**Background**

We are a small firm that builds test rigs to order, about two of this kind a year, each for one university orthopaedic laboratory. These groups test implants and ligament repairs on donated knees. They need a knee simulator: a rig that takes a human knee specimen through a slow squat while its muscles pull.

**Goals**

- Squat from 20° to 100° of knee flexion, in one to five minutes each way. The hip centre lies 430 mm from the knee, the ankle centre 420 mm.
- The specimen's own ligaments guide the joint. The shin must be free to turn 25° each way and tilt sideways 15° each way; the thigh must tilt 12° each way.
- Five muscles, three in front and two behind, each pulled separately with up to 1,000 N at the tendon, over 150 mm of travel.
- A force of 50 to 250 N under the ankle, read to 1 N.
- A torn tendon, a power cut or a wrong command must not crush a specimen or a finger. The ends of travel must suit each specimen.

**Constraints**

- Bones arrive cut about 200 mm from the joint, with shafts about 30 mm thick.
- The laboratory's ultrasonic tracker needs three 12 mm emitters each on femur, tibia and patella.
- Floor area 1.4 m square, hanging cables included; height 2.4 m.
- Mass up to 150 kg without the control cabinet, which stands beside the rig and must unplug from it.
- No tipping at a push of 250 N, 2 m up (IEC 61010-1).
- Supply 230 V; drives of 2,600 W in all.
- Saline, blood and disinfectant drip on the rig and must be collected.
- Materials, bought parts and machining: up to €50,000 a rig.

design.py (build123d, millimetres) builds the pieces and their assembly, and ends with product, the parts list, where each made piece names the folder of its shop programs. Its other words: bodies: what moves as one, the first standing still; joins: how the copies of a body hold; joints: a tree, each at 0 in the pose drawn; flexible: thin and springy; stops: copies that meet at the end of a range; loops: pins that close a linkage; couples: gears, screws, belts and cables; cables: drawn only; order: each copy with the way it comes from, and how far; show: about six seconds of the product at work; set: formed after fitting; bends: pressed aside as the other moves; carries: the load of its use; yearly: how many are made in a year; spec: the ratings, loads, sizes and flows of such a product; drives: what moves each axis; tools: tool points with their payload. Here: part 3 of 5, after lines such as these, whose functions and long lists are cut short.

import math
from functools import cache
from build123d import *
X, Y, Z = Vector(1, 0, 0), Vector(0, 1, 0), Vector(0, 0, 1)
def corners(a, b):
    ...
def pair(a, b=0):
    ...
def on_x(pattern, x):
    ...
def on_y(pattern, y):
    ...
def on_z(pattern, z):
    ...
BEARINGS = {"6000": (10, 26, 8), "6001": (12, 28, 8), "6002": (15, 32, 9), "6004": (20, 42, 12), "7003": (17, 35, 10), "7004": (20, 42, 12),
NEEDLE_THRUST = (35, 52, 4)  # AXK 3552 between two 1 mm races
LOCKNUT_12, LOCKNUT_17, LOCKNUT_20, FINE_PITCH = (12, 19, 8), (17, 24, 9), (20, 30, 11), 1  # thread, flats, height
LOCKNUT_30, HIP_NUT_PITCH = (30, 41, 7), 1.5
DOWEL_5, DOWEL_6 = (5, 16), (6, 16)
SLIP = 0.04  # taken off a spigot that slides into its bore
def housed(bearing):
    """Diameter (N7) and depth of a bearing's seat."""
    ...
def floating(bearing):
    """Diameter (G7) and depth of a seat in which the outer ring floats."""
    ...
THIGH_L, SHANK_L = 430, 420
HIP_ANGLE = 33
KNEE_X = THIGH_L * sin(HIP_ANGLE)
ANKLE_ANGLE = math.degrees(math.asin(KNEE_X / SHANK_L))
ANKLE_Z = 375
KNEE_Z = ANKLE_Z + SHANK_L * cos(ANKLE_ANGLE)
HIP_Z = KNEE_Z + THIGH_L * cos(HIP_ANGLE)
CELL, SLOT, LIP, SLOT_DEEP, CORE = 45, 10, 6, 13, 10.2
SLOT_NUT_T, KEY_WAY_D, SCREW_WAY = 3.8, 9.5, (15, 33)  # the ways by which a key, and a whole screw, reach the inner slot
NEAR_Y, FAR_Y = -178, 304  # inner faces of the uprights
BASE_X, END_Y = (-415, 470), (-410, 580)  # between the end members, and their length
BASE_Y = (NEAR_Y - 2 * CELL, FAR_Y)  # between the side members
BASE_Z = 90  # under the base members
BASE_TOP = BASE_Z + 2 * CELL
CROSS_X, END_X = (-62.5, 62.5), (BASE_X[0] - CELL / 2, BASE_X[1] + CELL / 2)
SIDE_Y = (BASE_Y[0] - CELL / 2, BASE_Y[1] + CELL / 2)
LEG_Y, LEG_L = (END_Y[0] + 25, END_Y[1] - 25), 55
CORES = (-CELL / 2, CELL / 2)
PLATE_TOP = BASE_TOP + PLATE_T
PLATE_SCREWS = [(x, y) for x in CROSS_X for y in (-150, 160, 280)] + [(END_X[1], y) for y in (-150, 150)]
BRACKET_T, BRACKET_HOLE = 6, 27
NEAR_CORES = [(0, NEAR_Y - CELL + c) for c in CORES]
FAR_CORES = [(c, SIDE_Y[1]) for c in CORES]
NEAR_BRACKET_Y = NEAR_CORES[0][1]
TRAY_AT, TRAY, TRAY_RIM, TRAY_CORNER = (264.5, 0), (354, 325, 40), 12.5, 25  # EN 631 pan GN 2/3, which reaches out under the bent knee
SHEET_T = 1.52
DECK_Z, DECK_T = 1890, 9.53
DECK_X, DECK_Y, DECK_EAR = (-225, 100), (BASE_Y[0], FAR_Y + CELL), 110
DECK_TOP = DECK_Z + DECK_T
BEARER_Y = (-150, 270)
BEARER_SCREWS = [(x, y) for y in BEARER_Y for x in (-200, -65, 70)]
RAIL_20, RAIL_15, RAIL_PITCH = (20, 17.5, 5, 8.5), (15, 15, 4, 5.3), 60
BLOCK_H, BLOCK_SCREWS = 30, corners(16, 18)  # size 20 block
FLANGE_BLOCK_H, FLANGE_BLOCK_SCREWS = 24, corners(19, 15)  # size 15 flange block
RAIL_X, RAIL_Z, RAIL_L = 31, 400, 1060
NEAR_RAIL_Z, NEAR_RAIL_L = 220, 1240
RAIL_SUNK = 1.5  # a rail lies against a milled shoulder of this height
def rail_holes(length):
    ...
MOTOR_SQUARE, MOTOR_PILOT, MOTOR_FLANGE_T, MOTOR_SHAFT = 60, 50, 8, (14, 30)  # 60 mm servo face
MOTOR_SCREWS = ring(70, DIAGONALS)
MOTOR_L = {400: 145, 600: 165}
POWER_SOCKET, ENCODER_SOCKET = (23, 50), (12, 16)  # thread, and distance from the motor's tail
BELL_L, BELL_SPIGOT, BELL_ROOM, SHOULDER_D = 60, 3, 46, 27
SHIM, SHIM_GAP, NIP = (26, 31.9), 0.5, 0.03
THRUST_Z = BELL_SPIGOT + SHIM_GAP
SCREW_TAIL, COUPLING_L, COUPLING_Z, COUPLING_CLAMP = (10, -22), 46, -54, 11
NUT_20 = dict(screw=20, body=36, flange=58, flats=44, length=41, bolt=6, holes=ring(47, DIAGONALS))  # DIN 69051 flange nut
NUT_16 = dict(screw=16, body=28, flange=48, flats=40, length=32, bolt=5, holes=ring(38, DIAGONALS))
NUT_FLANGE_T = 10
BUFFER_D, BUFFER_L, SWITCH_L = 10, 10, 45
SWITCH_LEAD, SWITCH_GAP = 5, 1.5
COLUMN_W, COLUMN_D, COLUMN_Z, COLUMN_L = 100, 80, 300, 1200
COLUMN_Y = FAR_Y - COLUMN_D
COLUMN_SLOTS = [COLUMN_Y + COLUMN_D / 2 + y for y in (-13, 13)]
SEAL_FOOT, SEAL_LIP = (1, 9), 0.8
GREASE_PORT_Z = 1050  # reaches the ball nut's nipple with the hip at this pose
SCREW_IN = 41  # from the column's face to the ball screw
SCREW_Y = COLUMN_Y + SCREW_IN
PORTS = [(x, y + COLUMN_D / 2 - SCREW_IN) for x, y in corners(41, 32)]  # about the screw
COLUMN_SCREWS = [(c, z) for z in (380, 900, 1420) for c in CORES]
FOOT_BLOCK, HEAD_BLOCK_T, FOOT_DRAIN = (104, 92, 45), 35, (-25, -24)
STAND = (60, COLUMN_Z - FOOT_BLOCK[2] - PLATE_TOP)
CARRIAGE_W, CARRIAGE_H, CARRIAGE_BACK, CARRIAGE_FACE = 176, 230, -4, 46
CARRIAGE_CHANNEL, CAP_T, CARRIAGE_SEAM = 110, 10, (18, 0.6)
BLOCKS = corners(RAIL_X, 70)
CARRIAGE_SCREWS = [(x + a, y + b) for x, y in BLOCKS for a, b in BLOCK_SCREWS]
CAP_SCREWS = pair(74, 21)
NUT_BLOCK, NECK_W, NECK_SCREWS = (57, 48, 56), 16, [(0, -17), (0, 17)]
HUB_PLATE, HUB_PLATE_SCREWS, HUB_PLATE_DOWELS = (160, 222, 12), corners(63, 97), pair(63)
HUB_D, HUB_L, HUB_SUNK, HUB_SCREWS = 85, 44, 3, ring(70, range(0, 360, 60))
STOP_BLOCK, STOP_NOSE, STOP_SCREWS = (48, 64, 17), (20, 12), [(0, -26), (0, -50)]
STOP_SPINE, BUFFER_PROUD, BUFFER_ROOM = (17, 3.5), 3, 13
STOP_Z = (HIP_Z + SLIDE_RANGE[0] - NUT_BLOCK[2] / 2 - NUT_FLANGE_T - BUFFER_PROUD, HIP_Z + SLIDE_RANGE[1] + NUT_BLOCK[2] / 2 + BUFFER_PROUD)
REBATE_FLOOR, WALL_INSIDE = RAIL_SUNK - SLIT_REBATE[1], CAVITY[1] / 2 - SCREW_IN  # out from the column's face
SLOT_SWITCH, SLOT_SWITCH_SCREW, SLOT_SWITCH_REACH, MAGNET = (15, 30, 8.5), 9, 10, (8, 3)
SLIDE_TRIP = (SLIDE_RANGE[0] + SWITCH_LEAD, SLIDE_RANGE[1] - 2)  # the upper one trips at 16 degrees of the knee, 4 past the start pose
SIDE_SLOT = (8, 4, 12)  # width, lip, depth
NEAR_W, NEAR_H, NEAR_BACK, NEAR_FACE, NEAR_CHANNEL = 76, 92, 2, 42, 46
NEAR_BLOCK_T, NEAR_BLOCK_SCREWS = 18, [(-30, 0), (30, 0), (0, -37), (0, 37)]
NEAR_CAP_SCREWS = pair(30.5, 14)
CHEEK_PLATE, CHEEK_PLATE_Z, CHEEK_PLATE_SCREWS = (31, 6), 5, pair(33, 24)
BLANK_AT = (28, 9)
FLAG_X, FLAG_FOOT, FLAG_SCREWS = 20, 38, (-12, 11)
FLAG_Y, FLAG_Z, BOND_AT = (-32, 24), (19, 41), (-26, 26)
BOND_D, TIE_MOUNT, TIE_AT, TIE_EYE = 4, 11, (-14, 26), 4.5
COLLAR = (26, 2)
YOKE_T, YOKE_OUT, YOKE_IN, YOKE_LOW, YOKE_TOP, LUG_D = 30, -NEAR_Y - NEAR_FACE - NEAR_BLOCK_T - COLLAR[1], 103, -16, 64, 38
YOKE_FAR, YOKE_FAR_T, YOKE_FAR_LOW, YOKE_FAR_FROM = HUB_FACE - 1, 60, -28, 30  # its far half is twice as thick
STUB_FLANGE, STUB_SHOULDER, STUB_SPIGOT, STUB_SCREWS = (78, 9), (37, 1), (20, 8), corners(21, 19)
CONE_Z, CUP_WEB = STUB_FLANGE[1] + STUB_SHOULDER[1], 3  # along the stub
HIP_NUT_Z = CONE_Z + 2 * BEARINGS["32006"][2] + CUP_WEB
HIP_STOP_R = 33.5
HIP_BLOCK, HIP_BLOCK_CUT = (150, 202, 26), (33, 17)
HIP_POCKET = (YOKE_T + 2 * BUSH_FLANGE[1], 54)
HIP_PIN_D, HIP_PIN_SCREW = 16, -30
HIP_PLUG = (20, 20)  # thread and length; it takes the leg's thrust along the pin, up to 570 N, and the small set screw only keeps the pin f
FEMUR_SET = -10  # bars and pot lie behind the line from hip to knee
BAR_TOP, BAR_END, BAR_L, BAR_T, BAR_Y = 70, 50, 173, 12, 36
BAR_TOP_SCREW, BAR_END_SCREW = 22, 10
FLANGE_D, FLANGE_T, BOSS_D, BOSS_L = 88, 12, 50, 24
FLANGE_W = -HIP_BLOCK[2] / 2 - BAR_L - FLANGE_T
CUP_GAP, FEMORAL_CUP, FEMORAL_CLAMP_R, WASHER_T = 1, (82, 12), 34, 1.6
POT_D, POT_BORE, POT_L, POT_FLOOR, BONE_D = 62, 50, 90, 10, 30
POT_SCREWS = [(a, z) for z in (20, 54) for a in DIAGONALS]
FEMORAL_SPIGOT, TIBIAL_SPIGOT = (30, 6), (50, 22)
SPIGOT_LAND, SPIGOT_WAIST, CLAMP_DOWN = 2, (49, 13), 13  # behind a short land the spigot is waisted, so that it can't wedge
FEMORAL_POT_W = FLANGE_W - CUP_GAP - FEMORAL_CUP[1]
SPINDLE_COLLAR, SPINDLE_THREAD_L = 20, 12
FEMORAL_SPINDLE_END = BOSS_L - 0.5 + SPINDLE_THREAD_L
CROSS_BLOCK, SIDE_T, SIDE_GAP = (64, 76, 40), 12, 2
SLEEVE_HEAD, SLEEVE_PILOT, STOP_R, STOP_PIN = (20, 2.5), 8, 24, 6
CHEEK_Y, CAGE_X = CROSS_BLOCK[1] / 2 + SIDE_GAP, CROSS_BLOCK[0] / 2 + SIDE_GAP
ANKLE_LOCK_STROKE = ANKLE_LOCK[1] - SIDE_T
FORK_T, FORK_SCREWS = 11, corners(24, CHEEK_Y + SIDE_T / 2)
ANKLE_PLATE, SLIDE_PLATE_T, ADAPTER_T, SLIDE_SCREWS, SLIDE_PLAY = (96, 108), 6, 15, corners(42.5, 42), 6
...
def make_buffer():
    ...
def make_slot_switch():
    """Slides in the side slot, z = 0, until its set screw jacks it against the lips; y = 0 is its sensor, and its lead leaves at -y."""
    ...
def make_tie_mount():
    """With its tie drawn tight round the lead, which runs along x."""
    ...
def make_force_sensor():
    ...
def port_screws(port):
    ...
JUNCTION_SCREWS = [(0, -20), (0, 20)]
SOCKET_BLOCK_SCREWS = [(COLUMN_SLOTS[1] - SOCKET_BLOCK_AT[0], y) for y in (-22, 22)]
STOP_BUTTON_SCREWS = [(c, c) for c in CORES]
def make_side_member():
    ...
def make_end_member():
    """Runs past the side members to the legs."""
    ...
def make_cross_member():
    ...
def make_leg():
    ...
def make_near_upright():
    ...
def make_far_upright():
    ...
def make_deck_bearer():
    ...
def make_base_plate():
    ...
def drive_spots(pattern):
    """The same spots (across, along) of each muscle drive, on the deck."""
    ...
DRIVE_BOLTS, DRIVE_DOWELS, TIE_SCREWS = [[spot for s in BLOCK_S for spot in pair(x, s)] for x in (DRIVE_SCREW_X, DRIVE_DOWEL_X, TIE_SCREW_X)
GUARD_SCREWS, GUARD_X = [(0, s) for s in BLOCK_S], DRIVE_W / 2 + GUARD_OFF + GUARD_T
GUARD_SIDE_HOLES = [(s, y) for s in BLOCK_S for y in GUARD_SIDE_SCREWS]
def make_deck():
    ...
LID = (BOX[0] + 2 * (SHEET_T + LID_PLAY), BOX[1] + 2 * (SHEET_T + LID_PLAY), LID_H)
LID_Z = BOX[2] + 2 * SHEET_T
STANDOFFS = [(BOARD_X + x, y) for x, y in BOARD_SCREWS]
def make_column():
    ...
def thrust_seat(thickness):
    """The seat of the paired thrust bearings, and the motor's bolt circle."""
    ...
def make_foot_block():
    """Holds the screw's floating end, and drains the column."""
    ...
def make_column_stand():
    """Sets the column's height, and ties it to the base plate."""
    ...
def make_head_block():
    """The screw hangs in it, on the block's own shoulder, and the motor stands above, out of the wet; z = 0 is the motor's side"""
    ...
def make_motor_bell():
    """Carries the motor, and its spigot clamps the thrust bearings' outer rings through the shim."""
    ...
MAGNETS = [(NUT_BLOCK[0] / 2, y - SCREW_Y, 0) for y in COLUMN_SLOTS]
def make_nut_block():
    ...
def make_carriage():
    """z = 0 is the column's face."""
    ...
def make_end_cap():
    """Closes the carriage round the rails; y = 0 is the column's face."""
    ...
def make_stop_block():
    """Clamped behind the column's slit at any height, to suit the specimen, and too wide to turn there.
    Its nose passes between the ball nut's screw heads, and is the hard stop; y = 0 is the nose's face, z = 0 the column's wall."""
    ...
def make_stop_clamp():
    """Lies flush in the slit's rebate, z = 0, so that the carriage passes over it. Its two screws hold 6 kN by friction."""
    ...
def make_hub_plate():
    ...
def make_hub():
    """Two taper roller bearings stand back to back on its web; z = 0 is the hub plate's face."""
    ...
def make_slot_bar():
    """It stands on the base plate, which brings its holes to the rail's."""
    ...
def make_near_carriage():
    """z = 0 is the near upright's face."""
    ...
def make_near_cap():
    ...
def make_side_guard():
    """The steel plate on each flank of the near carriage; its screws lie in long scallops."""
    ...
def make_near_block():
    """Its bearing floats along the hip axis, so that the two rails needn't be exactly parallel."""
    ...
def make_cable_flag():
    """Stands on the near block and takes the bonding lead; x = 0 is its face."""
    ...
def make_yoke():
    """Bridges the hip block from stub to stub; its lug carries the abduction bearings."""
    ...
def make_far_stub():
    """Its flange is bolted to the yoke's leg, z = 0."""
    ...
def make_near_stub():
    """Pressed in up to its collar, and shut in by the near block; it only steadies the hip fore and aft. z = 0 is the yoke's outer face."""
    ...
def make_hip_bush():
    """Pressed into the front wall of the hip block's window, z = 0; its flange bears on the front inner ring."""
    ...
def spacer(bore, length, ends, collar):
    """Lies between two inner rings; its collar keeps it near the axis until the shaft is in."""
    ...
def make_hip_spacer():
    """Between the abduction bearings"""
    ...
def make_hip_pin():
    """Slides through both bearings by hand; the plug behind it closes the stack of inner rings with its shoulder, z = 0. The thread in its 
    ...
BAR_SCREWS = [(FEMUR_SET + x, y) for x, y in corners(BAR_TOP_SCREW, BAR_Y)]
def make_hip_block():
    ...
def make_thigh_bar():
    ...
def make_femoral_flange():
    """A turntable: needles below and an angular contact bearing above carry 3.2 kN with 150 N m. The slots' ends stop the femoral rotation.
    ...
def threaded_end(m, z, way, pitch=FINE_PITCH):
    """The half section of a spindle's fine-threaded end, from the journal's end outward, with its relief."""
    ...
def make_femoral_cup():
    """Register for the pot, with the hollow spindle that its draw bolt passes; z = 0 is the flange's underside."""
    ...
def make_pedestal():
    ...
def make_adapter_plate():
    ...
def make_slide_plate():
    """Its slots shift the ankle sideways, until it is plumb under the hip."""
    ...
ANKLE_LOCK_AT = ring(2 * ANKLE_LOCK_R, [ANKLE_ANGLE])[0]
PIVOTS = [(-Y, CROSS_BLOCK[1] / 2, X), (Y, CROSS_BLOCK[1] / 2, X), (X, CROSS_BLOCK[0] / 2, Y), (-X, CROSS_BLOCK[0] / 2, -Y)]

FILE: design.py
def make_guard_bar():
    with BuildPart() as p:
        slab(SIDE_T, GUARD_W, (0, GUARD_L))
        for z, into in ((0, Z), (GUARD_L, -Z)):  # drilled from both ends
            cleared([(0, y, z) for y in (-CAGE_SCREW, CAGE_SCREW)], into, 6, GUARD_L / 2)
    return p.part


def make_lug():
    length, w, t = LUG
    with BuildPart() as p:
        with BuildSketch(Plane.XY.offset(-t / 2)):
            with Locations((length / 2, 0)):
                Rectangle(length, w)
            with Locations((LUG_SLOT[0], 0)):
                SlotOverall(*LUG_SLOT[1:], mode=Mode.SUBTRACT)
        extrude(amount=t)
        tapped(on_x(pair(LUG_SCREW), 0), X, 4, 10)
    return p.part


TIBIAL_BEARING_Z = (-HOUSING_LOW, HOUSING_FLANGE[1] - SEAL_T - BEARINGS["7003"][2])


def make_spindle_housing():
    d, w = housed("7003")
    (flange, t), body, (low, high), web = HOUSING_FLANGE, HOUSING_D - SLIP, TIBIAL_BEARING_Z, TIBIAL_SHOULDER_D
    with BuildPart() as p:
        turned((d, low), (body, low), (body, 0), (flange, 0), (flange, t), (d, t), (d, high), (web, high), (web, low + w), (d, low + w))
        cleared(on_z(HOUSING_SCREWS, t), -Z, 4, t, 4.5)
        tapped([(0, -HOUSING_D / 2, TIBIAL_LOCK_Z)], Y, 4, (HOUSING_D - web) / 2, through=True)
    return p.part


def make_tibial_spacer():
    """Faced to the length of the housing's web, so that the pair keeps its own light preload, and neither locknut nor press loads the balls"""
    (bore, _, w), (low, high) = BEARINGS["7003"], TIBIAL_BEARING_Z
    with BuildPart() as p:
        spacer(bore + 0.5, high - low - w, 22.5, TIBIAL_SPACER_D)
    return p.part


def make_tibial_spindle():
    """Its head is sunk in the cup's underside; z = 0 is the top plate's upper face."""
    journal, _, w = BEARINGS["7003"]
    shoulder, cup, end = TIBIAL_BEARING_Z[1] + w, TIBIAL_CUP_W - HOUSING_W, 0.5 - HOUSING_LOW
    head, top = SPINDLE_HEAD[0] - SLIP, cup + SPINDLE_HEAD[1]
    with BuildPart() as p:
        turned(*threaded_end(LOCKNUT_17[0], end, -1)[::-1], (journal, end), (journal, shoulder), (SPINDLE_COLLAR, shoulder),
               (SPINDLE_COLLAR, cup - SPINDLE_ROOT), (SPINDLE_COLLAR + 2 * SPINDLE_ROOT, cup), (head, cup), (head, top), (0, top))
        tapped(on_z(CUP_SCREWS, top), -Z, 6, SPINDLE_HEAD[1], through=True)
    return p.part


def make_tibial_cup():
    (d, h), bore, (head, sunk) = TIBIAL_CUP, TIBIAL_SPIGOT[0], SPINDLE_HEAD
    with BuildPart() as p:
        turned((0, sunk), (head, sunk), (head, 0), (d, 0), (d, h), (bore, h), (bore, TIBIAL_CUP_FLOOR), (0, TIBIAL_CUP_FLOOR))
        cleared(on_z(CUP_SCREWS, sunk), Z, 6, TIBIAL_CUP_FLOOR - sunk)
        for angle in TIBIAL_CLAMPS:
            point, into = radial(angle, d / 2, h - CLAMP_DOWN)
            tapped([point], into, CLAMP_SCREW, (d - bore) / 2, through=True)
    return p.part


def make_drain_tube():
    with BuildPart() as p:
        turned((DRAIN_D - 2 * DRAIN_WALL, 0), (DRAIN_D, 0), (DRAIN_D, DRAIN_L), (DRAIN_D - 2 * DRAIN_WALL, DRAIN_L), edge=0)
    return p.part


# ================================================================ markers and muscle lines
CARRIER_BAR = (62, 18)


def make_marker_carrier():
    """A T with a saddle for the pot; z = 0 is its back, y runs up the bone."""
    with BuildPart() as p:
        slab(*CARRIER_BAR, (0, CARRIER_T), 6)
        slab(CARRIER_STEM, (0, EMITTERS[2][1] + 10), (0, CARRIER_T), 5)
        slab(CARRIER_STEM, (10, 36), (-6, 0))
        rod((0, 0, -CARRIER_R), Y, POT_D, 40, Mode.SUBTRACT)
        hole(on_z(EMITTERS, CARRIER_T), -Z, 6 + PRINT_PLAY, CARRIER_T, through=True)
    return p.part


def make_patella_carrier():
    with BuildPart() as p:
        slab(*PATELLA_PLATE, (-2, CARRIER_T), 4)
        hole(on_z(PATELLA_EMITTERS, CARRIER_T), -Z, 6 + PRINT_PLAY, CARRIER_T + 2, through=True)
        rod((*PATELLA_CLAMP, CARRIER_T), Z, *PATELLA_PAD)
        rod((-PATELLA_PLATE[0] / 2, PATELLA_CLAMP[1], 2), X, BONE_PIN[0] + PRINT_PLAY, 14, Mode.SUBTRACT)
        rod((*PATELLA_CLAMP, 2), Z, 2.3, CARRIER_T + PATELLA_PAD[1], Mode.SUBTRACT)
    return p.part


def make_crimp():
    """As swaged."""
    with BuildPart() as p:
        with BuildSketch():
            SlotCenterToCenter(EYE_PITCH, CRIMP_BORE + 2 * CRIMP_WALL)
            SlotCenterToCenter(EYE_PITCH, CRIMP_BORE, mode=Mode.SUBTRACT)
        extrude(amount=CRIMP_L)
    return p.part

# ================================================================ muscle drive: y is up, z runs from the motor to the outlet
def make_drive_bed():
    """The rail's shoulder and the blocks' dowels are cut in one set-up. z = 0 is the rail's seat, and y runs along it."""
    with BuildPart() as p:
        slab(DRIVE_W, (0, DRIVE_L), (RAIL_SUNK - BED_T, RAIL_SUNK))
        slab((-RAIL_15[0] / 2, RAIL_15[0] / 2 + 3), (DRIVE_BLOCK_T, END_S), (0, RAIL_SUNK), 4, Mode.SUBTRACT)
        cleared(on_z(DRIVE_BOLTS, RAIL_SUNK), -Z, 8, BED_T)
        hole(on_z(DRIVE_DOWELS, RAIL_SUNK), -Z, DOWEL_5[0], DOWEL_5[1] / 2, "ream")
        tapped([(0, DRIVE_RAIL_S + s, 0) for s in rail_holes(DRIVE_RAIL_L)], -Z, 4, BED_T - RAIL_SUNK, through=True)
    return p.part


def make_tie_bar():
    """Its tongue butts between the blocks, and takes the sheath's thrust. z = 0 is the blocks' top, and y runs along it."""
    w, t = TIE
    with BuildPart() as p:
        slab(w, (0, DRIVE_L), (0, t))
        slab(w, (DRIVE_BLOCK_T + SLIP / 2, END_S - SLIP / 2), (-TIE_TONGUE, 0))
        cleared(on_z(TIE_SCREWS, t), -Z, 6, t, 6.5)
        tapped(on_z(GUARD_SCREWS, t), -Z, 4, t, through=True)
        hole([(0, s, t) for s in SWITCH_S], -Z, 8, t + TIE_TONGUE, "fine", through=True)
    return p.part


def drive_block():
    middle, deep = DRIVE_BLOCK_T / 2, DOWEL_5[1] / 2 + 1
    slab(DRIVE_W, (-BLOCK_FOOT, DRIVE_TOP), (0, DRIVE_BLOCK_T))
    tapped(on_y(pair(DRIVE_SCREW_X, middle), -BLOCK_FOOT), Y, 8, 17)
    first, second = on_y(pair(DRIVE_DOWEL_X, middle), -BLOCK_FOOT)
    hole([first], Y, DOWEL_5[0], deep, "ream")
    dowel_slot(second, Y, DOWEL_5[0], deep)
    tapped(on_y(pair(TIE_SCREW_X, middle), DRIVE_TOP), -Y, 6, 14)
    for way in (-1, 1):
        tapped([(way * DRIVE_W / 2, y, middle) for y in GUARD_SIDE_SCREWS], -way * X, 4, 10)


def make_bearing_block():
    with BuildPart() as p:
        drive_block()
        thrust_seat(DRIVE_BLOCK_T)
        tapped(on_z([SLIDE_BUFFER], DRIVE_BLOCK_T), -Z, 4, 8)
        tapped(on_z([SLIDE_STOP], DRIVE_BLOCK_T), -Z, 8, 14)
    return p.part


def make_outlet_block():
    d, w = floating("6000")
    with BuildPart() as p:
        drive_block()
        seat((0, 0, 0), Z, d, w)
        hole([(0, 0, 0)], Z, round(d) - 4, DRIVE_BLOCK_T, through=True)
        tapped([(0, ROPE_H, 0)], Z, 8, DRIVE_BLOCK_T, through=True)
        tapped(on_z([END_BUFFER], 0), Z, 4, 8)
        tapped(on_z([END_STOP], 0), Z, 8, 14)
    return p.part


SLIDE_BOLTS = [(x, SLIDE_L / 2 + z) for x, z in FLANGE_BLOCK_SCREWS]
SLIDE_LOW = FLANGE_BLOCK_H - DRIVE_H


def make_muscle_slide():
    """Only its flange holds the ball nut, which centres itself on the screw. The flange's screws are tightened last, with the slide run up to the bearing block."""
    with BuildPart() as p:
        slab(SLIDE_W, (SLIDE_LOW, SLIDE_TOP), (0, SLIDE_L))
        slab(POST[0], (SLIDE_TOP, POST_TOP), (0, POST[1]))
        seat((0, 0, SLIDE_L), -Z, NUT_16["body"] + NUT_FLOAT, NUT_16["length"] + 1)
        hole([(0, 0, 0)], Z, 20, SLIDE_L - NUT_16["length"], through=True)
        tapped(on_z(NUT_16["holes"], SLIDE_L), -Z, 5, 8)
        cleared(on_y(SLIDE_BOLTS, SLIDE_LOW), Y, 5, SLIDE_TOP - SLIDE_LOW)
        cleared([(0, ROPE_H, 0)], Z, 6, POST[1])
    return p.part


# ================================================================ where everything stands
HALF_TURN, FLIP, UPRIGHT = Rot(0, 0, 180), Rot(180, 0, 0), Rot(90, 0, 0)
FACING_X = Location(Plane(origin=(0, 0, 0), x_dir=Y, z_dir=X))
WORLD = Location()


def up(z):
    return Pos(0, 0, z)


def frame_at(origin, x_dir, z_dir):
    return Location(Plane(origin=origin, x_dir=x_dir, z_dir=z_dir))


def spot(frame, *point):
    return (frame * Pos(*point)).position


def way(frame, direction=Z):
    return spot(frame, *direction) - frame.position


def screws(frames, points, into):
    return [f * toward(p, into) for f in (frames if isinstance(frames, list) else [frames]) for p in points]


def within(frames, *places):
    return [f * p for f in frames for p in places]


COLUMN = Pos(0, SCREW_Y, COLUMN_Z)
MAIN = COLUMN * up(COLUMN_L + HEAD_BLOCK_T) * Rot(0, 180, 0)
FOOT = COLUMN * up(-FOOT_BLOCK[2])
FAR = Pos(0, COLUMN_Y, HIP_Z) * UPRIGHT
NEAR = Pos(0, NEAR_Y, HIP_Z) * HALF_TURN * UPRIGHT
FAR_RAILS = [Pos(x, COLUMN_Y, RAIL_Z) * UPRIGHT for x in (-RAIL_X, RAIL_X)]
NEAR_RAIL = Pos(0, NEAR_Y, NEAR_RAIL_Z) * HALF_TURN * UPRIGHT
STOPS = [Pos(0, COLUMN_Y, z) * UPRIGHT * Rot(0, 0, a) for z, a in zip(STOP_Z, (0, 180))]
SLIDE_SWITCHES = [Pos(COLUMN_W / 2, y, HIP_Z + trip + side * SLOT_SWITCH_REACH) * FACING_X for y, trip, side in zip(COLUMN_SLOTS, SLIDE_TRIP, (-1, 1))]
MAIN_NUT = Pos(0, SCREW_Y, HIP_Z - NUT_BLOCK[2] / 2) * FLIP
END_CAPS = [FAR * Rot(0, 0, a) * frame_at((0, CARRIAGE_H / 2, 0), -X, Y) for a in (0, 180)]
NEAR_CAPS = [NEAR * Rot(0, 0, a) * frame_at((0, NEAR_H / 2, 0), -X, Y) for a in (0, 180)]
SIDE_GUARDS = [NEAR * Rot(0, 0, a) * Pos(NEAR_W / 2, 0, 0) * FACING_X for a in (0, 180)]
NEAR_BLOCK = NEAR * up(NEAR_FACE)
HUB = FAR * up(CARRIAGE_FACE + HUB_PLATE[2])
THIGH = up(HIP_Z) * Rot(0, -HIP_ANGLE, 0)
STUBS = [THIGH * frame_at((0, YOKE_FAR, 0), X, Y), THIGH * frame_at((0, -YOKE_OUT, 0), X, -Y)]
YOKE_FACES = [THIGH * Rot(0, 0, a) * Pos(YOKE_T / 2, 0, 0) * FACING_X for a in (0, 180)]
FEMUR = THIGH * Pos(FEMUR_SET, 0, 0)
FLANGE = FEMUR * up(FLANGE_W)
ANKLE = up(ANKLE_Z)
SHANK = ANKLE * Rot(0, ANKLE_ANGLE, 0)
KNEE = SHANK * up(SHANK_L)
HOUSING = SHANK * up(HOUSING_W)
CHEEKS = [ANKLE * Rot(0, 0, a) * UPRIGHT * up(CHEEK_Y) for a in (0, 180)]
CAGE_PLATES = [SHANK * Rot(0, 0, a) * FACING_X * up(CAGE_X) for a in (0, 180)]
SLEEVES = [SHANK * toward(out * (half + SIDE_GAP + SIDE_T), -out) for out, half, _ in PIVOTS]
LUG_PLACE = SHANK * HALF_TURN * Pos(CAGE_X + SIDE_T, *LUG_AT)
DRAIN = SHANK * Pos(DRAIN_X, 0, 0)
SLIDE_PLATE_Z = SENSOR_Z + SENSOR_T + ADAPTER_T
MARKED = [(FEMUR * Rot(0, 0, FEMORAL_MARKER[0]), *FEMORAL_MARKER[1:]), (SHANK * Rot(0, 0, TIBIAL_MARKER[0]), *TIBIAL_MARKER[1:])]
POTS = [MARKED[0][0] * up(FEMORAL_POT_W) * FLIP, MARKED[1][0] * up(TIBIAL_POT_W)]
CARRIERS = [bone * Pos(CARRIER_R, 0, z) * FACING_X for bone, z, _ in MARKED]
PATELLA = Pos(KNEE_X + 76, 0, KNEE_Z) * Rot(0, 0, 35) * UPRIGHT * Rot(0, 0, -22)
PATELLA_PIN = PATELLA * frame_at((14 - PATELLA_PLATE[0] / 2, PATELLA_CLAMP[1], 2), Y, -X)
PATELLA_SCREW = PATELLA * Pos(*PATELLA_CLAMP, CARRIER_T + PATELLA_PAD[1])
MARKER_SOCKETS = [*within(CARRIERS, Pos(0, -CARRIER_BAR[1] / 2, 0)), PATELLA * Pos(3, -PATELLA_PLATE[1] / 2, 0)]
DRIVES = [frame_at((DRIVE_X, y, DECK_TOP + BED_T + BLOCK_FOOT), -Y, -X) for y in DRIVE_Y]
AXES = [MAIN, *DRIVES]
SERVOS = within([MAIN * Rot(0, 0, 90), *DRIVES], up(-BELL_L))
SLIDES, OUTLETS = within(DRIVES, up(SLIDE_S)), within(DRIVES, up(END_S))
BEDS, TIES = [within(DRIVES, frame_at((0, y, 0), -X, Y)) for y in (-DRIVE_H, DRIVE_TOP)]
DRIVE_RAILS = within(BEDS, Pos(0, DRIVE_RAIL_S, 0))
GUARD_Z = TIES[0].position.Z + TIE[1]
GUARD_SIDES = [DRIVES[0] * frame_at((GUARD_X, 0, 0), Z, -X), DRIVES[-1] * frame_at((GUARD_T - GUARD_X, 0, 0), Z, -X)]
GUARD_SIDE_SPOTS = [drive * toward((side * DRIVE_W / 2, y, s), -side * X) for drive, side in ((DRIVES[0], 1), (DRIVES[-1], -1)) for s, y in GUARD_SIDE_HOLES]
ADJUSTER_TIP = HIP_BLOCK[2] / 2 - ADJUSTER_L
LINE_STARTS = [THIGH * frame_at((*outlet, ADJUSTER_TIP), (Vector(aim) - Vector(*outlet, ADJUSTER_TIP)).cross(Y), Vector(aim) - Vector(*outlet, ADJUSTER_TIP)) for outlet, aim, _ in LINES.values()]
CLEVISES = [start * up(line[2]) for start, line in zip(LINE_STARTS, LINES.values())]
LINE_CELL_PLACE = CLEVISES[1] * up(-LINE_CELL_GAP - LINE_CELL[1])
LINE_ENDS = [(LINE_CELL_PLACE if k == 1 else clevis) * FLIP for k, clevis in enumerate(CLEVISES)]
TRAPS = within(CLEVISES, up(CLEVIS_PIN_Z + LOOP_L + CRIMP_L))
BRACKETS = [*[Pos(0, NEAR_BRACKET_Y, PLATE_TOP) * Rot(0, 0, a) * Pos(CELL / 2, 0, 0) for a in (0, 180)], *[Pos(0, SIDE_Y[1], BASE_TOP) * Rot(0, 0, a) * Pos(CELL, 0, 0) for a in (0, 180)]]
LEGS = [(x, y) for x in END_X for y in LEG_Y]
HUB_BEARINGS = [STUBS[0] * up(CONE_Z), STUBS[0] * up(HIP_NUT_Z) * FLIP]
FLANGE_BEARING = FLANGE * up(BOSS_L - BEARINGS["7004"][2])
FEMORAL_CLAMPS = [FLANGE * Pos(x, y, FLANGE_T) for x, y in pair(FEMORAL_CLAMP_R)]
FLAG = Pos(FLAG_X, NEAR_Y + NEAR_FACE + BLANK_AT[1], HIP_Z + NEAR_H / 2)
TIE_PLACE = FLAG * Pos(0, *TIE_AT) * FACING_X
IN_BOX = Pos(*BOX_AT, DECK_Z) * FLIP
LID_PLACE = IN_BOX * up(LID_Z) * FLIP
PARTITION = IN_BOX * up(SHEET_T + PILLAR_L)
BOARD_PLACE = PARTITION * Pos(BOARD_X, 0, STANDOFF_L)
POWER_ENTRIES, ENTRIES = [[IN_BOX * Pos(BOX[0] / 2, y, z) * FACING_X for y in ways] for ways, z in ((WAYS[1:7], POWER_Z), (WAYS, SIGNAL_Z))]
MOTOR_SOCKET, DATA_SOCKET, *ROUND_SOCKETS = [IN_BOX * frame_at((x, -BOX[1] / 2, z), X, -Y) for x, z in (MOTOR_PORT[2], DATA_PORT[2], *[(x, SIGNAL_Z) for x in ROUND_PORTS.values()])]
PORT_SPOTS = [place * Pos(x, y, 0) for place, port in ((MOTOR_SOCKET, MOTOR_PORT), (DATA_SOCKET, DATA_PORT)) for x, y in port_screws(port)]
BEHIND_WALL = up(-SHEET_T) * FLIP
EARTH = IN_BOX * toward((-BOX[0] / 2, *EARTH_AT), -X)
LID_EARTH, DECK_BOND = LID_PLACE * Pos(*LID_EARTH_AT, 0), IN_BOX * Pos(*DECK_BOND_AT, SHEET_T)
EARTH_POINTS = [EARTH * up(SHEET_T), FLAG * toward((-SHEET_T, *BOND_AT), X), LID_EARTH * up(SHEET_T)]
LID_SCREWS = [LID_PLACE * toward((x, side * LID[1] / 2, LID_H - 5), -side * Y) for side in (-1, 1) for x in (-LID_SCREW_X, LID_SCREW_X)]
POWER_PLUGS, ENCODER_PLUGS = [[servo * toward((0, MOTOR_SOCKET_H, z - MOTOR_L[watts]), -Y) for servo, watts in zip(SERVOS, (600, *5 * [400]))] for _, z in (POWER_SOCKET, ENCODER_SOCKET)]
SOCKET_BLOCK_PLACE = Pos(COLUMN_W / 2, *SOCKET_BLOCK_AT) * FACING_X
SWITCH_JUNCTION_PLACE = Pos(COLUMN_W / 2, *SWITCH_JUNCTION_AT) * FACING_X
STOP_BUTTON_PLACE = Pos(CELL / 2, NEAR_Y - CELL, STOP_BUTTON_Z) * FACING_X
MARKER_JUNCTION_PLACE = Pos(0, BASE_Y[0], MARKER_JUNCTION_Z) * UPRIGHT
HOUSING_SPOTS = [place * Pos(*xy, 0) for place, holes in ((STOP_BUTTON_PLACE, STOP_BUTTON_SCREWS), (MARKER_JUNCTION_PLACE, JUNCTION_SCREWS), (SOCKET_BLOCK_PLACE, SOCKET_BLOCK_SCREWS), (SWITCH_JUNCTION_PLACE, JUNCTION_SCREWS)) for xy in holes]

PLACES = {
    # frame
    "Side member": [frame_at((BASE_X[0], y, BASE_Z + CELL), Z, X) for y in SIDE_Y],
    "Cross member": [frame_at((x, BASE_Y[0], BASE_Z + CELL), Z, Y) for x in CROSS_X],
    "End member": [frame_at((x, END_Y[0], BASE_Z + CELL), Z, Y) for x in END_X],
    "Member screw": [toward((x, y + side * LIP, BASE_Z + CELL + c), -side * Y) for x in CROSS_X for y, side in zip(BASE_Y, (-1, 1)) for c in CORES]
    + [toward((x + side * LIP, y, BASE_Z + CELL + c), -side * X) for x, side in zip(BASE_X, (-1, 1)) for y in SIDE_Y for c in CORES],
    "Member cap": [frame_at((x, y, BASE_Z + CELL), Z, side * Y) for x in END_X for y, side in zip(END_Y, (-1, 1))],
    "Leg": [Pos(x, y, BASE_Z - LEG_L) for x, y in LEGS],
    "Levelling foot": [Pos(x, y, 0) for x, y in LEGS],
    "Post screw": screws(WORLD, on_z(LEGS, BASE_Z + LIP), -Z) + screws(WORLD, on_z(FAR_CORES, BASE_TOP - LIP), Z),
    "Base plate": [up(BASE_TOP)],
    "Base plate screw": screws(WORLD, on_z(PLATE_SCREWS, PLATE_TOP), -Z),
    "Base slot nut": [Pos(x, y, BASE_TOP) for x, y in PLATE_SCREWS],
    "Near upright": [Pos(0, NEAR_Y - CELL, PLATE_TOP) * Rot(0, 0, 90)],
    "Upright screw": screws(WORLD, on_z(NEAR_CORES, BASE_TOP), Z),
    "Far upright": [Pos(0, SIDE_Y[1], BASE_TOP)],
    "Corner bracket": BRACKETS,
    "Bracket screw": screws(BRACKETS, [(BRACKET_HOLE, 0, BRACKET_T)], -Z) + screws(BRACKETS, [(BRACKET_T, 0, BRACKET_HOLE)], -X),
    "Bracket slot nut": within(BRACKETS, up(BRACKET_HOLE) * FACING_X) + within(BRACKETS[2:], Pos(BRACKET_HOLE, 0, 0) * Rot(0, 0, 90)),
    "Drip tray": [Pos(*TRAY_AT, PLATE_TOP)],
    "Deck": [up(DECK_Z)],
    "Deck screw": screws(WORLD, on_z(NEAR_CORES + FAR_CORES, DECK_TOP), -Z),
    "Deck bearer": [frame_at((DECK_X[0], y, DECK_Z - CELL / 2), Y, X) for y in BEARER_Y],
    "Bearer cap": [frame_at((x, y, DECK_Z - CELL / 2), Y, side * X) for y in BEARER_Y for x, side in zip(DECK_X, (-1, 1))],
    "Bearer screw": screws(WORLD, on_z(BEARER_SCREWS, DECK_TOP), -Z),
    "Bearer slot nut": [Pos(x, y, DECK_Z) * Rot(0, 0, 90) for x, y in BEARER_SCREWS],
    # what the six screw drives share; the first of each is the hip slide's
    "Thrust outer ring": within(AXES, up(THRUST_Z)),
    "Thrust inner ring": within(AXES, up(THRUST_Z)),
    "Thrust shim": within(AXES, up(THRUST_Z) * FLIP),
    "Locknut": within(AXES, up(THRUST_Z) * FLIP),
    "Coupling": [MAIN * up(COUPLING_Z)],
    "Slip coupling": within(DRIVES, up(COUPLING_Z)),
    "Motor bell": [MAIN, *within(DRIVES, Rot(0, 0, 90))],  # on the deck its key holes look up
    "Motor screw": screws(AXES, on_z(MOTOR_SCREWS, -BELL_L - MOTOR_FLANGE_T), Z),
    # hip slide
    "Column": [COLUMN],
    "Slit seal": [COLUMN * Pos(0, SEAL_FOOT[1] / 2 - SCREW_IN - REBATE_FLOOR, 0) * Rot(0, 0, a) for a in (0, 180)],
    "Slot plate": [Pos(x, FAR_Y, z) * UPRIGHT for x, z in COLUMN_SCREWS],
    "Column screw": screws(WORLD, on_y(COLUMN_SCREWS, FAR_Y + LIP + SLOT_NUT_T), -Y),
    "Far rail": FAR_RAILS,
    "Far rail screw": screws(FAR_RAILS, [(0, y, RAIL_20[1] - RAIL_20[3]) for y in rail_holes(RAIL_L)], -Z),
    "Foot block": [FOOT],
    "Foot block screw": screws(FOOT, on_z(PORTS, 10), Z),
    "Column stand": [FOOT * up(-STAND[1])],
    "Stand screw": screws(WORLD, [(0, SCREW_Y, BASE_TOP)], Z),
    "Head block": [MAIN],
    "Head block screw": screws(MAIN, on_z(PORTS, 0), Z),
    "Foot outer ring": [COLUMN * FLIP],
    "Foot inner ring": [COLUMN * FLIP],
    "Slide motor": SERVOS[:1],
    "Slide rotor": SERVOS[:1],
    "Slide ball screw": [MAIN],
    "Slide ball nut": [MAIN_NUT],
    "Slide nut screw": screws(MAIN_NUT, on_z(NUT_20["holes"], NUT_FLANGE_T), -Z),
    "Nut block": [Pos(0, SCREW_Y, HIP_Z)],
    "Neck screw": screws(FAR, on_z(NECK_SCREWS, CARRIAGE_FACE - 8.5), -Z),
    "Switch magnet": screws(Pos(0, SCREW_Y, HIP_Z), [(x - MAGNET[1], y, z) for x, y, z in MAGNETS], -X),
    "Stop block": within(STOPS, up(WALL_INSIDE)),
    "Stop clamp": within(STOPS, up(REBATE_FLOOR)),
    "Stop screw": screws(STOPS, on_z(STOP_SCREWS, RAIL_SUNK), -Z),
    "Slide buffer": screws(STOPS, [(0, BUFFER_PROUD - BUFFER_L, WALL_INSIDE - STOP_BLOCK[2] / 2)], -Y),
    "Slide switch": SLIDE_SWITCHES,
    "Slide switch screw": screws(SLIDE_SWITCHES, [(0, SLOT_SWITCH_SCREW, 10 - SIDE_SLOT[2])], -Z),
    "Guide block": [*[FAR * Pos(x, y, 0) * Rot(0, 0, 180 * (y < 0)) for x, y in BLOCKS], NEAR],  # the nipples look outward
    "Carriage": [FAR],
    "Carriage screw": screws(FAR, on_z(CARRIAGE_SCREWS, CARRIAGE_FACE - 5.5), -Z),
    "End cap": END_CAPS,
    "End cap screw": screws(END_CAPS, on_z(CAP_SCREWS, CAP_T - 4.5), -Z),
    "Hub plate": [FAR * up(CARRIAGE_FACE)],
    "Hub plate screw": screws(HUB, on_z(HUB_PLATE_SCREWS, 0), -Z),
    "Hub plate dowel": within([FAR], *[Pos(x, y, CARRIAGE_FACE - 10) for x, y in HUB_PLATE_DOWELS]),
    "Hub": [HUB],
    "Hub screw": screws(HUB, on_z(HUB_SCREWS, -HUB_PLATE[2]), Z),
    "Slot bar": [NEAR_RAIL * up(-LIP)],
    "Near rail": [NEAR_RAIL],
    "Near rail screw": screws(NEAR_RAIL, [(0, y, RAIL_20[1] - RAIL_20[3]) for y in rail_holes(NEAR_RAIL_L)], -Z),
    "Near carriage": [NEAR],
    "Near carriage screw": screws(NEAR, on_z(BLOCK_SCREWS, NEAR_FACE - 5.5), -Z),
    "Near cap": NEAR_CAPS,
    "Near cap screw": screws(NEAR_CAPS, on_z(NEAR_CAP_SCREWS, CAP_T - 4.5), -Z),
    "Side guard": SIDE_GUARDS,
    "Side guard screw": screws(SIDE_GUARDS, on_z(CHEEK_PLATE_SCREWS, CHEEK_PLATE[1] - 3), -Z),
    "Near block": [NEAR_BLOCK],
    "Near block screw": screws(NEAR_BLOCK, on_z(NEAR_BLOCK_SCREWS, NEAR_BLOCK_T - 7), -Z),
    "Blanking screw": screws(NEAR_BLOCK, [(-BLANK_AT[0], NEAR_H / 2, BLANK_AT[1])], -Y) + screws(WORLD, [(-COLUMN_W / 2, COLUMN_Y + COLUMN_D / 2, GREASE_PORT_Z)], X),
    "Cable flag": [FLAG],
    "Tie mount": [TIE_PLACE],
    "Flag screw": screws(FLAG, [(x - FLAG_X, 0, SHEET_T) for x in FLAG_SCREWS], -Z) + screws(FLAG, on_x([BOND_AT], 0), -X),
    # hip
    "Hip outer ring": [STUBS[1] * up(COLLAR[1])],
    "Hip inner ring": [STUBS[1] * up(COLLAR[1])],
    "Hub outer ring": HUB_BEARINGS,
    "Hub inner ring": HUB_BEARINGS,
    "Yoke": [THIGH],
    "Far stub": STUBS[:1],
    "Near stub": STUBS[1:],
    "Stub screw": screws(STUBS[0], on_z(STUB_SCREWS, STUB_FLANGE[1]), -Z),
    "Hip locknut": [STUBS[0] * up(HIP_NUT_Z)],
    "Hip stop pin": [STUBS[0] * Pos(0, -HIP_STOP_R, 0)],
    "Yoke outer ring": within(YOKE_FACES, up(-BEARINGS["6001"][2])),
    "Yoke inner ring": within(YOKE_FACES, up(-BEARINGS["6001"][2])),
    "Hip block": [THIGH],
    "Hip bush": screws(THIGH, [(HIP_POCKET[0] / 2, 0, 0)], X),
    "Hip spacer": screws(THIGH, [(BEARINGS["6001"][2] - YOKE_T / 2, 0, 0)], -X),
    "Hip pin": screws(THIGH, [(-YOKE_T / 2, 0, 0)], X),
    "Hip plug": screws(THIGH, [(-HIP_BLOCK[0] / 2, 0, 0)], X),
    "Hip pin screw": screws(THIGH, [(HIP_PIN_SCREW, 0, HIP_PIN_D / 2 + 6)], -Z),
    "Thigh bar": [FEMUR * Pos(0, y, -HIP_BLOCK[2] / 2) for y in (-BAR_Y, BAR_Y)],
    "Bar top screw": screws(THIGH, on_z(BAR_SCREWS, HIP_BLOCK[2] / 2 - 8), -Z),
    "Femoral flange": [FLANGE],
    "Bar end screw": screws(FLANGE, on_z(corners(BAR_END_SCREW, BAR_Y), 6.5), Z),
    "Femoral outer ring": [FLANGE_BEARING],
    "Femoral inner ring": [FLANGE_BEARING],
    "Needle cage": [FLANGE * up(-CUP_GAP)],
    "Needle race": [FLANGE * up(NEEDLE_THRUST[2] - 1 - CUP_GAP)],
    "Femoral cup": [FLANGE],
    "Femoral locknut": [FLANGE * up(BOSS_L)],
    "Femoral washer": FEMORAL_CLAMPS,
    "Femoral clamp screw": within(FEMORAL_CLAMPS, up(WASHER_T)),
    "Draw bolt": [FLANGE * up(FEMORAL_SPINDLE_END)],
    # ankle
    "Pedestal": [up(PLATE_TOP)],
    "Pedestal screw": screws(WORLD, on_z(PEDESTAL_SCREWS, PLATE_TOP + 49), -Z),
    "Force sensor": [up(SENSOR_Z)],
    "Sensor screw": screws(WORLD, on_z(SENSOR_UNDER, SENSOR_Z - PEDESTAL_TOP_T), Z),
    "Adapter plate": [up(SENSOR_Z + SENSOR_T)],
    "Adapter screw": screws(WORLD, on_z(SENSOR_TOP, SLIDE_PLATE_Z - 7), -Z),
    "Slide plate": [up(SLIDE_PLATE_Z)],
    "Slide plate screw": screws(WORLD, on_z(SLIDE_SCREWS, SLIDE_PLATE_Z + SLIDE_PLATE_T), -Z),
    "Fork base": [up(SLIDE_PLATE_Z + SLIDE_PLATE_T)],
    "Fork screw": screws(WORLD, on_z(FORK_SCREWS, SLIDE_PLATE_Z), Z),
    "Cheek": CHEEKS[:1],
    "Lock cheek": CHEEKS[1:],
    "Ankle lock": [CHEEKS[1] * Pos(*ANKLE_LOCK_AT, SIDE_T + ANKLE_LOCK_STROKE)],  # drawn backed off
    "Cross block": [SHANK],
    "Ankle outer ring": within(SLEEVES, up(-BEARINGS["6002"][2])),
    "Ankle inner ring": within(SLEEVES, up(-BEARINGS["6002"][2])),
    "Pivot sleeve": SLEEVES,
    "Pivot screw": within(SLEEVES, up(SLEEVE_HEAD[1] - 6.5)),
    "Ankle stop pin": [SHANK * toward(out * (half - 7) + side * STOP_R, -out) for out, half, side in PIVOTS],
    "Cage plate": CAGE_PLATES,
    "Lug": [LUG_PLACE],
    "Lug screw": screws(LUG_PLACE, on_x(pair(LUG_SCREW), -SIDE_T), X),
    "Top plate": [SHANK * up(CAGE_TOP)],
    "Top plate screw": screws(HOUSING, on_z(CORNER_SCREWS, 0), -Z),
    "Guard bar": [HOUSING * Pos(x, 0, 0) for x in (-CAGE_X - SIDE_T / 2, CAGE_X + SIDE_T / 2)],
    "Cage screw": screws(HOUSING, on_z(CAGE_SCREWS, GUARD_L), -Z),
    "Spindle housing": [HOUSING],

    "Housing screw": screws(HOUSING, on_z(HOUSING_SCREWS, HOUSING_FLANGE[1] - 4.5), -Z),
    "Tibial outer ring": [HOUSING * up(z) for z in TIBIAL_BEARING_Z],
    "Tibial inner ring": [HOUSING * up(z) for z in TIBIAL_BEARING_Z],
    "Tibial spacer": [HOUSING * up(TIBIAL_BEARING_Z[0] + BEARINGS["7003"][2])],
    "Shaft seal": [HOUSING * up(HOUSING_FLANGE[1] - SEAL_T)],
    "Tibial spindle": [HOUSING],
    "Tibial locknut": [HOUSING * up(-HOUSING_LOW) * FLIP],
    "Lock screw": [HOUSING * toward((0, -TIBIAL_SPACER_D / 2 - 13, TIBIAL_LOCK_Z), Y)],  # bears on the spacer while the specimen is fitted; drawn backed off
    "Clamp screw": [SHANK * toward(*radial(a, SPIGOT_WAIST[0] / 2 + 16, TIBIAL_POT_W - CLAMP_DOWN)) for a in TIBIAL_CLAMPS],
    "Tibial cup": [SHANK * up(TIBIAL_CUP_W)],
    "Cup screw": screws(SHANK, on_z(CUP_SCREWS, TIBIAL_CUP_W + TIBIAL_CUP_FLOOR), -Z),
    "Drain tube": [DRAIN * up(DRAIN_W)],
    "Drain plug": [DRAIN * up(DRAIN_W)],
    "Drain strap": [DRAIN * up(DRAIN_STRAP_W) * HALF_TURN],
    "Drip funnel": [DRAIN * up(DRAIN_W + DRAIN_L)],
    # specimen and markers
    "Femoral pot": POTS[:1],
    "Tibial pot": POTS[1:],
    "Pot screw": [pot * toward(*radial(a, BONE_D / 2 + 25, z)) for pot in POTS for a, z in POT_SCREWS],
    "Bone cement": POTS,
    "Femur": [THIGH * up(-THIGH_L)],
    "Tibia": [KNEE],
    "Marker carrier": CARRIERS,
    "Marker strap": [bone * up(z) for bone, _, z in MARKED],
    "Patella carrier": [PATELLA],
    "Bone pin": [PATELLA_PIN],
    "Patella washer": [PATELLA_SCREW],
    "Patella screw": [PATELLA_SCREW * up(0.8)],
    "Emitter": [*within(CARRIERS, *[Pos(x, y, CARRIER_T) for x, y in EMITTERS]), *[PATELLA * Pos(x, y, CARRIER_T) for x, y in PATELLA_EMITTERS]],
    "Marker socket": MARKER_SOCKETS,
    "Marker plug": screws(MARKER_SOCKETS, [(0, -13, CARRIER_T / 2)], Y),
    # muscle drives
    "Bearing block": DRIVES,
    "Outlet block": OUTLETS,
    "Drive bed": BEDS,
    "Drive dowel": within(BEDS, *[Pos(x, s, RAIL_SUNK - DOWEL_5[1] / 2) for x, s in DRIVE_DOWELS]),
    "Tie bar": TIES,
    "Tie screw": screws(TIES, on_z(TIE_SCREWS, TIE[1] - 6.5), -Z),
    "Drive screw": screws(DRIVES, on_y(DRIVE_BOLTS, -BLOCK_FOOT - BED_T - DECK_T), Y),
    "Drive rail": DRIVE_RAILS,
    "Drive rail screw": screws(DRIVE_RAILS, [(0, y, RAIL_15[1] - RAIL_15[3]) for y in rail_holes(DRIVE_RAIL_L)], -Z),
    "Flange block": within(DRIVE_RAILS, Pos(0, SLIDE_S + SLIDE_L / 2 - DRIVE_RAIL_S, 0)),
    "Muscle slide": SLIDES,
    "Muscle slide screw": screws(SLIDES, on_y(SLIDE_BOLTS, SLIDE_TOP), -Y),
    "Muscle motor": SERVOS[1:],
    "Muscle rotor": SERVOS[1:],
    "Muscle ball screw": DRIVES,
    "Muscle ball nut": within(SLIDES, up(SLIDE_L)),
    "Muscle nut screw": screws(SLIDES, on_z(NUT_16["holes"], SLIDE_L + NUT_FLANGE_T), -Z),
    "Outlet outer ring": OUTLETS,
    "Outlet inner ring": OUTLETS,
    "Drive buffer": within(DRIVES, Pos(*SLIDE_BUFFER, DRIVE_BLOCK_T), Pos(*END_BUFFER, END_S) * FLIP),
    "Drive stop": within(DRIVES, Pos(*SLIDE_STOP, DRIVE_BLOCK_T), Pos(*END_STOP, END_S) * FLIP),  # their heads take the slide when the buffer has given 2 mm
    "Drive switch": screws(DRIVES, [(0, POST_TOP + SWITCH_GAP, s) for s in SWITCH_S], Y),
    "Switch nut": within(TIES, *[Pos(0, s, TIE[1]) for s in SWITCH_S]),
    "Load cell": within(SLIDES, Pos(0, ROPE_H, POST[1])),
    "Load cell screw": screws(SLIDES, [(0, ROPE_H, 0)], Z),
    "Drive terminal": within(SLIDES, Pos(0, ROPE_H, POST[1] + LOAD_CELL[1])),
    "Drive adjuster": within(OUTLETS, Pos(0, ROPE_H, ADJUSTER_L)),
    "Drive adjuster nut": within(OUTLETS, Pos(0, ROPE_H, DRIVE_BLOCK_T)),
    "Drive guard": [up(GUARD_Z)],
    "Guard screw": screws(WORLD, on_z(drive_spots(GUARD_SCREWS), GUARD_Z + GUARD_T), -Z),
    "Guard side": GUARD_SIDES,
    "Guard spacer": GUARD_SIDE_SPOTS,
    "Guard side screw": within(GUARD_SIDE_SPOTS, up(GUARD_OFF + GUARD_T)),
    # muscle lines
    "Hip adjuster": [THIGH * Pos(*line[0], HIP_BLOCK[2] / 2) for line in LINES.values()],
    "Hip adjuster nut": [THIGH * Pos(*line[0], -HIP_BLOCK[2] / 2) * FLIP for line in LINES.values()],
    "Wiper boot": [THIGH * Pos(*LINES["rectus femoris"][0], ADJUSTER_TIP)],
    "Line terminal": LINE_ENDS[:1] + LINE_ENDS[2:],
    "Long terminal": LINE_ENDS[1:2],
    "Line cell": [LINE_CELL_PLACE],
    "Line stud": [CLEVISES[1] * up(7)],
    "Line nut": [CLEVISES[1] * FLIP],
    "Clevis": CLEVISES,
    "Clevis pin": screws(CLEVISES, [(0, CLEVIS_W / 2, CLEVIS_PIN_Z)], -Y),
    "Trap loop": within(CLEVISES, up(CLEVIS_PIN_Z)),
    "Crimp": within(TRAPS, up(-CRIMP_L)),
    "Finger trap": TRAPS,
    # electrics
    "Connector box": [IN_BOX],
    "Box pillar": [IN_BOX * Pos(x, y, SHEET_T) for x, y in BOX_SCREWS],
    "Partition": [PARTITION],
    "Box screw": screws(PARTITION, on_z(BOX_SCREWS, SHEET_T), -Z),
    "Box lid": [LID_PLACE],
    "Lid screw": LID_SCREWS,
    "Clinch nut": within(LID_SCREWS, up(-2 * SHEET_T - LID_PLAY) * FLIP),
    "Standoff": [PARTITION * Pos(x, y, 0) for x, y in STANDOFFS],
    "Amplifier board": [BOARD_PLACE],
    "Board screw": screws(BOARD_PLACE, on_z(BOARD_SCREWS, BOARD_T), -Z),
    "Cable entry": ENTRIES,
    "Entry nut": within(ENTRIES, BEHIND_WALL),
    "Power gland": POWER_ENTRIES,
    "Gland nut": within(POWER_ENTRIES, BEHIND_WALL),
    "Motor socket": [MOTOR_SOCKET],
    "Data socket": [DATA_SOCKET],
    "Port screw": within(PORT_SPOTS, up(4)),
    "Port nut": within(PORT_SPOTS, BEHIND_WALL),
    "Stop socket": ROUND_SOCKETS[:1],
    "Tracker socket": ROUND_SOCKETS[1:2],
    "Sensor socket": ROUND_SOCKETS[2:],
    "Socket nut": within(ROUND_SOCKETS, BEHIND_WALL),
    "Earth stud": [EARTH, LID_EARTH],
    "Earth washer": [*EARTH_POINTS, DECK_BOND],
    "Bond screw": [DECK_BOND * up(0.5)],
    "Earth nut": within(EARTH_POINTS, up(0.5)),
    "Motor plug": POWER_PLUGS,
    "Encoder plug": ENCODER_PLUGS,
    "Cable clip": [frame_at((0, FAR_Y + CELL, z), X, Y) for z in CLIP_Z],
    "Socket block": [SOCKET_BLOCK_PLACE],
    "Stop button box": [STOP_BUTTON_PLACE],
    "Stop button": [STOP_BUTTON_PLACE * up(STOP_BUTTON[2])],
    "Marker junction": [MARKER_JUNCTION_PLACE],
    "Switch junction": [SWITCH_JUNCTION_PLACE],
    "Junction screw": within(HOUSING_SPOTS, up(6)),
    "Junction slot nut": HOUSING_SPOTS[:4],
    "Column slot nut": HOUSING_SPOTS[4:],
}


def copies(name, piece):
    return [place * piece for place in PLACES[name]]


if __name__ == "__main__":
    assembly = Compound(children=[
        *copies("Side member", make_side_member()),  # Side member
        *copies("Cross member", make_cross_member()),  # Cross member
        *copies("End member", make_end_member()),  # End member
        *copies("Member screw", make_core_screw()),  # Member screw
        *copies("Member cap", profile_cap(CORES)),  # Member cap
        *copies("Leg", make_leg()),  # Leg
        *copies("Levelling foot", make_levelling_foot()),  # Levelling foot
        *copies("Post screw", make_core_screw()),  # Post screw
        *copies("Base plate", make_base_plate()),  # Base plate
        *copies("Base plate screw", flat_screw(8, 25)),  # Base plate screw
        *copies("Base slot nut", slot_nut(8)),  # Base slot nut
        *copies("Near upright", make_near_upright()),  # Near upright
        *copies("Upright screw", cap_screw(12, 35)),  # Upright screw
        *copies("Far upright", make_far_upright()),  # Far upright
        *copies("Corner bracket", make_corner_bracket()),  # Corner bracket
        *copies("Bracket screw", cap_screw(8, 16)),  # Bracket screw
        *copies("Bracket slot nut", slot_nut(8)),  # Bracket slot nut
        *copies("Drip tray", make_drip_tray()),  # Drip tray
        *copies("Deck", make_deck()),  # Deck
        *copies("Deck screw", cap_screw(12, 30)),  # Deck screw
        *copies("Deck bearer", make_deck_bearer()),  # Deck bearer
        *copies("Bearer cap", profile_cap([0])),  # Bearer cap
        *copies("Bearer screw", cap_screw(8, 20)),  # Bearer screw
        *copies("Bearer slot nut", slot_nut(8)),  # Bearer slot nut
        *copies("Thrust outer ring", outer_ring("7201")),  # Thrust outer ring
        *copies("Thrust inner ring", inner_ring("7201")),  # Thrust inner ring
        *copies("Thrust shim", washer(*SHIM, SHIM_GAP + NIP)),  # Thrust shim
        *copies("Locknut", locknut(LOCKNUT_12)),  # Locknut
        *copies("Coupling", make_coupling()),  # Coupling
        *copies("Slip coupling", make_slip_coupling()),  # Slip coupling
        *copies("Motor bell", make_motor_bell()),  # Motor bell
        *copies("Motor screw", cap_screw(5, 80)),  # Motor screw
        *copies("Column", make_column()),  # Column
        *copies("Slit seal", make_slit_seal()),  # Slit seal
        *copies("Slot plate", make_slot_plate()),  # Slot plate
        *copies("Column screw", cap_screw(8, 20)),  # Column screw
        *copies("Far rail", ball_rail(RAIL_20, RAIL_L)),  # Far rail
        *copies("Far rail screw", cap_screw(5, 16)),  # Far rail screw
        *copies("Foot block", make_foot_block()),  # Foot block
        *copies("Foot block screw", cap_screw(8, 50)),  # Foot block screw
        *copies("Column stand", make_column_stand()),  # Column stand
        *copies("Stand screw", cap_screw(10, 90)),  # Stand screw
        *copies("Head block", make_head_block()),  # Head block
        *copies("Head block screw", cap_screw(8, 50)),  # Head block screw
        *copies("Foot outer ring", outer_ring("6002")),  # Foot outer ring
        *copies("Foot inner ring", inner_ring("6002")),  # Foot inner ring
        *copies("Slide motor", servo_case(600)),  # Slide motor
        *copies("Slide rotor", make_servo_rotor()),  # Slide rotor
        *copies("Slide ball screw", ball_screw(20, COLUMN_L + HEAD_BLOCK_T, "6002")),  # Slide ball screw
        *copies("Slide ball nut", ball_nut(NUT_20)),  # Slide ball nut
        *copies("Slide nut screw", cap_screw(6, 20)),  # Slide nut screw
        *copies("Nut block", make_nut_block()),  # Nut block
        *copies("Neck screw", cap_screw(8, 25)),  # Neck screw
        *copies("Switch magnet", dowel(*MAGNET)),  # Switch magnet
        *copies("Stop block", make_stop_block()),  # Stop block
        *copies("Stop clamp", make_stop_clamp()),  # Stop clamp
        *copies("Stop screw", flat_screw(8, 30)),  # Stop screw
        *copies("Slide buffer", make_buffer()),  # Slide buffer
        *copies("Slide switch", make_slot_switch()),  # Slide switch
        *copies("Slide switch screw", set_screw(3, 10)),  # Slide switch screw
        *copies("Guide block", make_guide_block()),  # Guide block
        *copies("Carriage", make_carriage()),  # Carriage
        *copies("Carriage screw", cap_screw(5, 16)),  # Carriage screw
        *copies("End cap", make_end_cap()),  # End cap
        *copies("End cap screw", cap_screw(4, 12)),  # End cap screw
        *copies("Hub plate", make_hub_plate()),  # Hub plate
        *copies("Hub plate screw", cap_screw(8, 30)),  # Hub plate screw
        *copies("Hub plate dowel", dowel(*DOWEL_6)),  # Hub plate dowel
        *copies("Hub", make_hub()),  # Hub
        *copies("Hub screw", flat_screw(6, 20)),  # Hub screw
        *copies("Slot bar", make_slot_bar()),  # Slot bar
        *copies("Near rail", ball_rail(RAIL_20, NEAR_RAIL_L)),  # Near rail
        *copies("Near rail screw", cap_screw(5, 20)),  # Near rail screw
        *copies("Near carriage", make_near_carriage()),  # Near carriage
        *copies("Near carriage screw", cap_screw(5, 12)),  # Near carriage screw
        *copies("Near cap", make_near_cap()),  # Near cap
        *copies("Near cap screw", cap_screw(4, 12)),  # Near cap screw
        *copies("Side guard", make_side_guard()),  # Side guard
        *copies("Side guard screw", button_screw(5, 10)),  # Side guard screw
        *copies("Near block", make_near_block()),  # Near block
        *copies("Near block screw", cap_screw(6, 20)),  # Near block screw
        *copies("Blanking screw", make_blanking_screw()),  # Blanking screw
        *copies("Cable flag", make_cable_flag()),  # Cable flag
        *copies("Tie mount", make_tie_mount()),  # Tie mount
        *copies("Flag screw", button_screw(4, 8)),  # Flag screw
        *copies("Hip outer ring", outer_ring("6004")),  # Hip outer ring
        *copies("Hip inner ring", inner_ring("6004")),  # Hip inner ring
        *copies("Hub outer ring", make_taper_cup()),  # Hub outer ring
        *copies("Hub inner ring", make_taper_cone()),  # Hub inner ring
        *copies("Yoke", make_yoke()),  # Yoke
        *copies("Far stub", make_far_stub()),  # Far stub
        *copies("Near stub", make_near_stub()),  # Near stub
        *copies("Stub screw", flat_screw(8, 25)),  # Stub screw
        *copies("Hip locknut", locknut(LOCKNUT_30)),  # Hip locknut
        *copies("Hip stop pin", dowel(6, 14)),  # Hip stop pin
        *copies("Yoke outer ring", outer_ring("6001")),  # Yoke outer ring
        *copies("Yoke inner ring", inner_ring("6001")),  # Yoke inner ring
        *copies("Hip block", make_hip_block()),  # Hip block
        *copies("Hip bush", make_hip_bush()),  # Hip bush
        *copies("Hip spacer", make_hip_spacer()),  # Hip spacer
        *copies("Hip pin", make_hip_pin()),  # Hip pin
        *copies("Hip plug", set_screw(*HIP_PLUG)),  # Hip plug
        *copies("Hip pin screw", set_screw(5, 6)),  # Hip pin screw
        *copies("Thigh bar", make_thigh_bar()),  # Thigh bar
        *copies("Bar top screw", cap_screw(6, 30)),  # Bar top screw
        *copies("Femoral flange", make_femoral_flange()),  # Femoral flange
        *copies("Bar end screw", cap_screw(6, 16)),  # Bar end screw
        *copies("Femoral outer ring", outer_ring("7004")),  # Femoral outer ring
        *copies("Femoral inner ring", inner_ring("7004")),  # Femoral inner ring
        *copies("Needle cage", washer(*NEEDLE_THRUST[:2], NEEDLE_THRUST[2] - 1)),  # Needle cage
        *copies("Needle race", washer(NEEDLE_THRUST[0] + 0.2, NEEDLE_THRUST[1], 1)),  # Needle race
        *copies("Femoral cup", make_femoral_cup()),  # Femoral cup
        *copies("Femoral locknut", locknut(LOCKNUT_20)),  # Femoral locknut
        *copies("Femoral washer", washer(8.4, 16, WASHER_T)),  # Femoral washer
        *copies("Femoral clamp screw", cap_screw(8, 25)),  # Femoral clamp screw
        *copies("Draw bolt", cap_screw(10, 55)),  # Draw bolt
        *copies("Pedestal", make_pedestal()),  # Pedestal
        *copies("Pedestal screw", cap_screw(8, 60)),  # Pedestal screw
        *copies("Force sensor", make_force_sensor()),  # Force sensor
        *copies("Sensor screw", cap_screw(6, 25)),  # Sensor screw
        *copies("Adapter plate", make_adapter_plate()),  # Adapter plate
        *copies("Adapter screw", cap_screw(6, 16)),  # Adapter screw
        *copies("Slide plate", make_slide_plate()),  # Slide plate
        *copies("Slide plate screw", button_screw(5, 16)),  # Slide plate screw
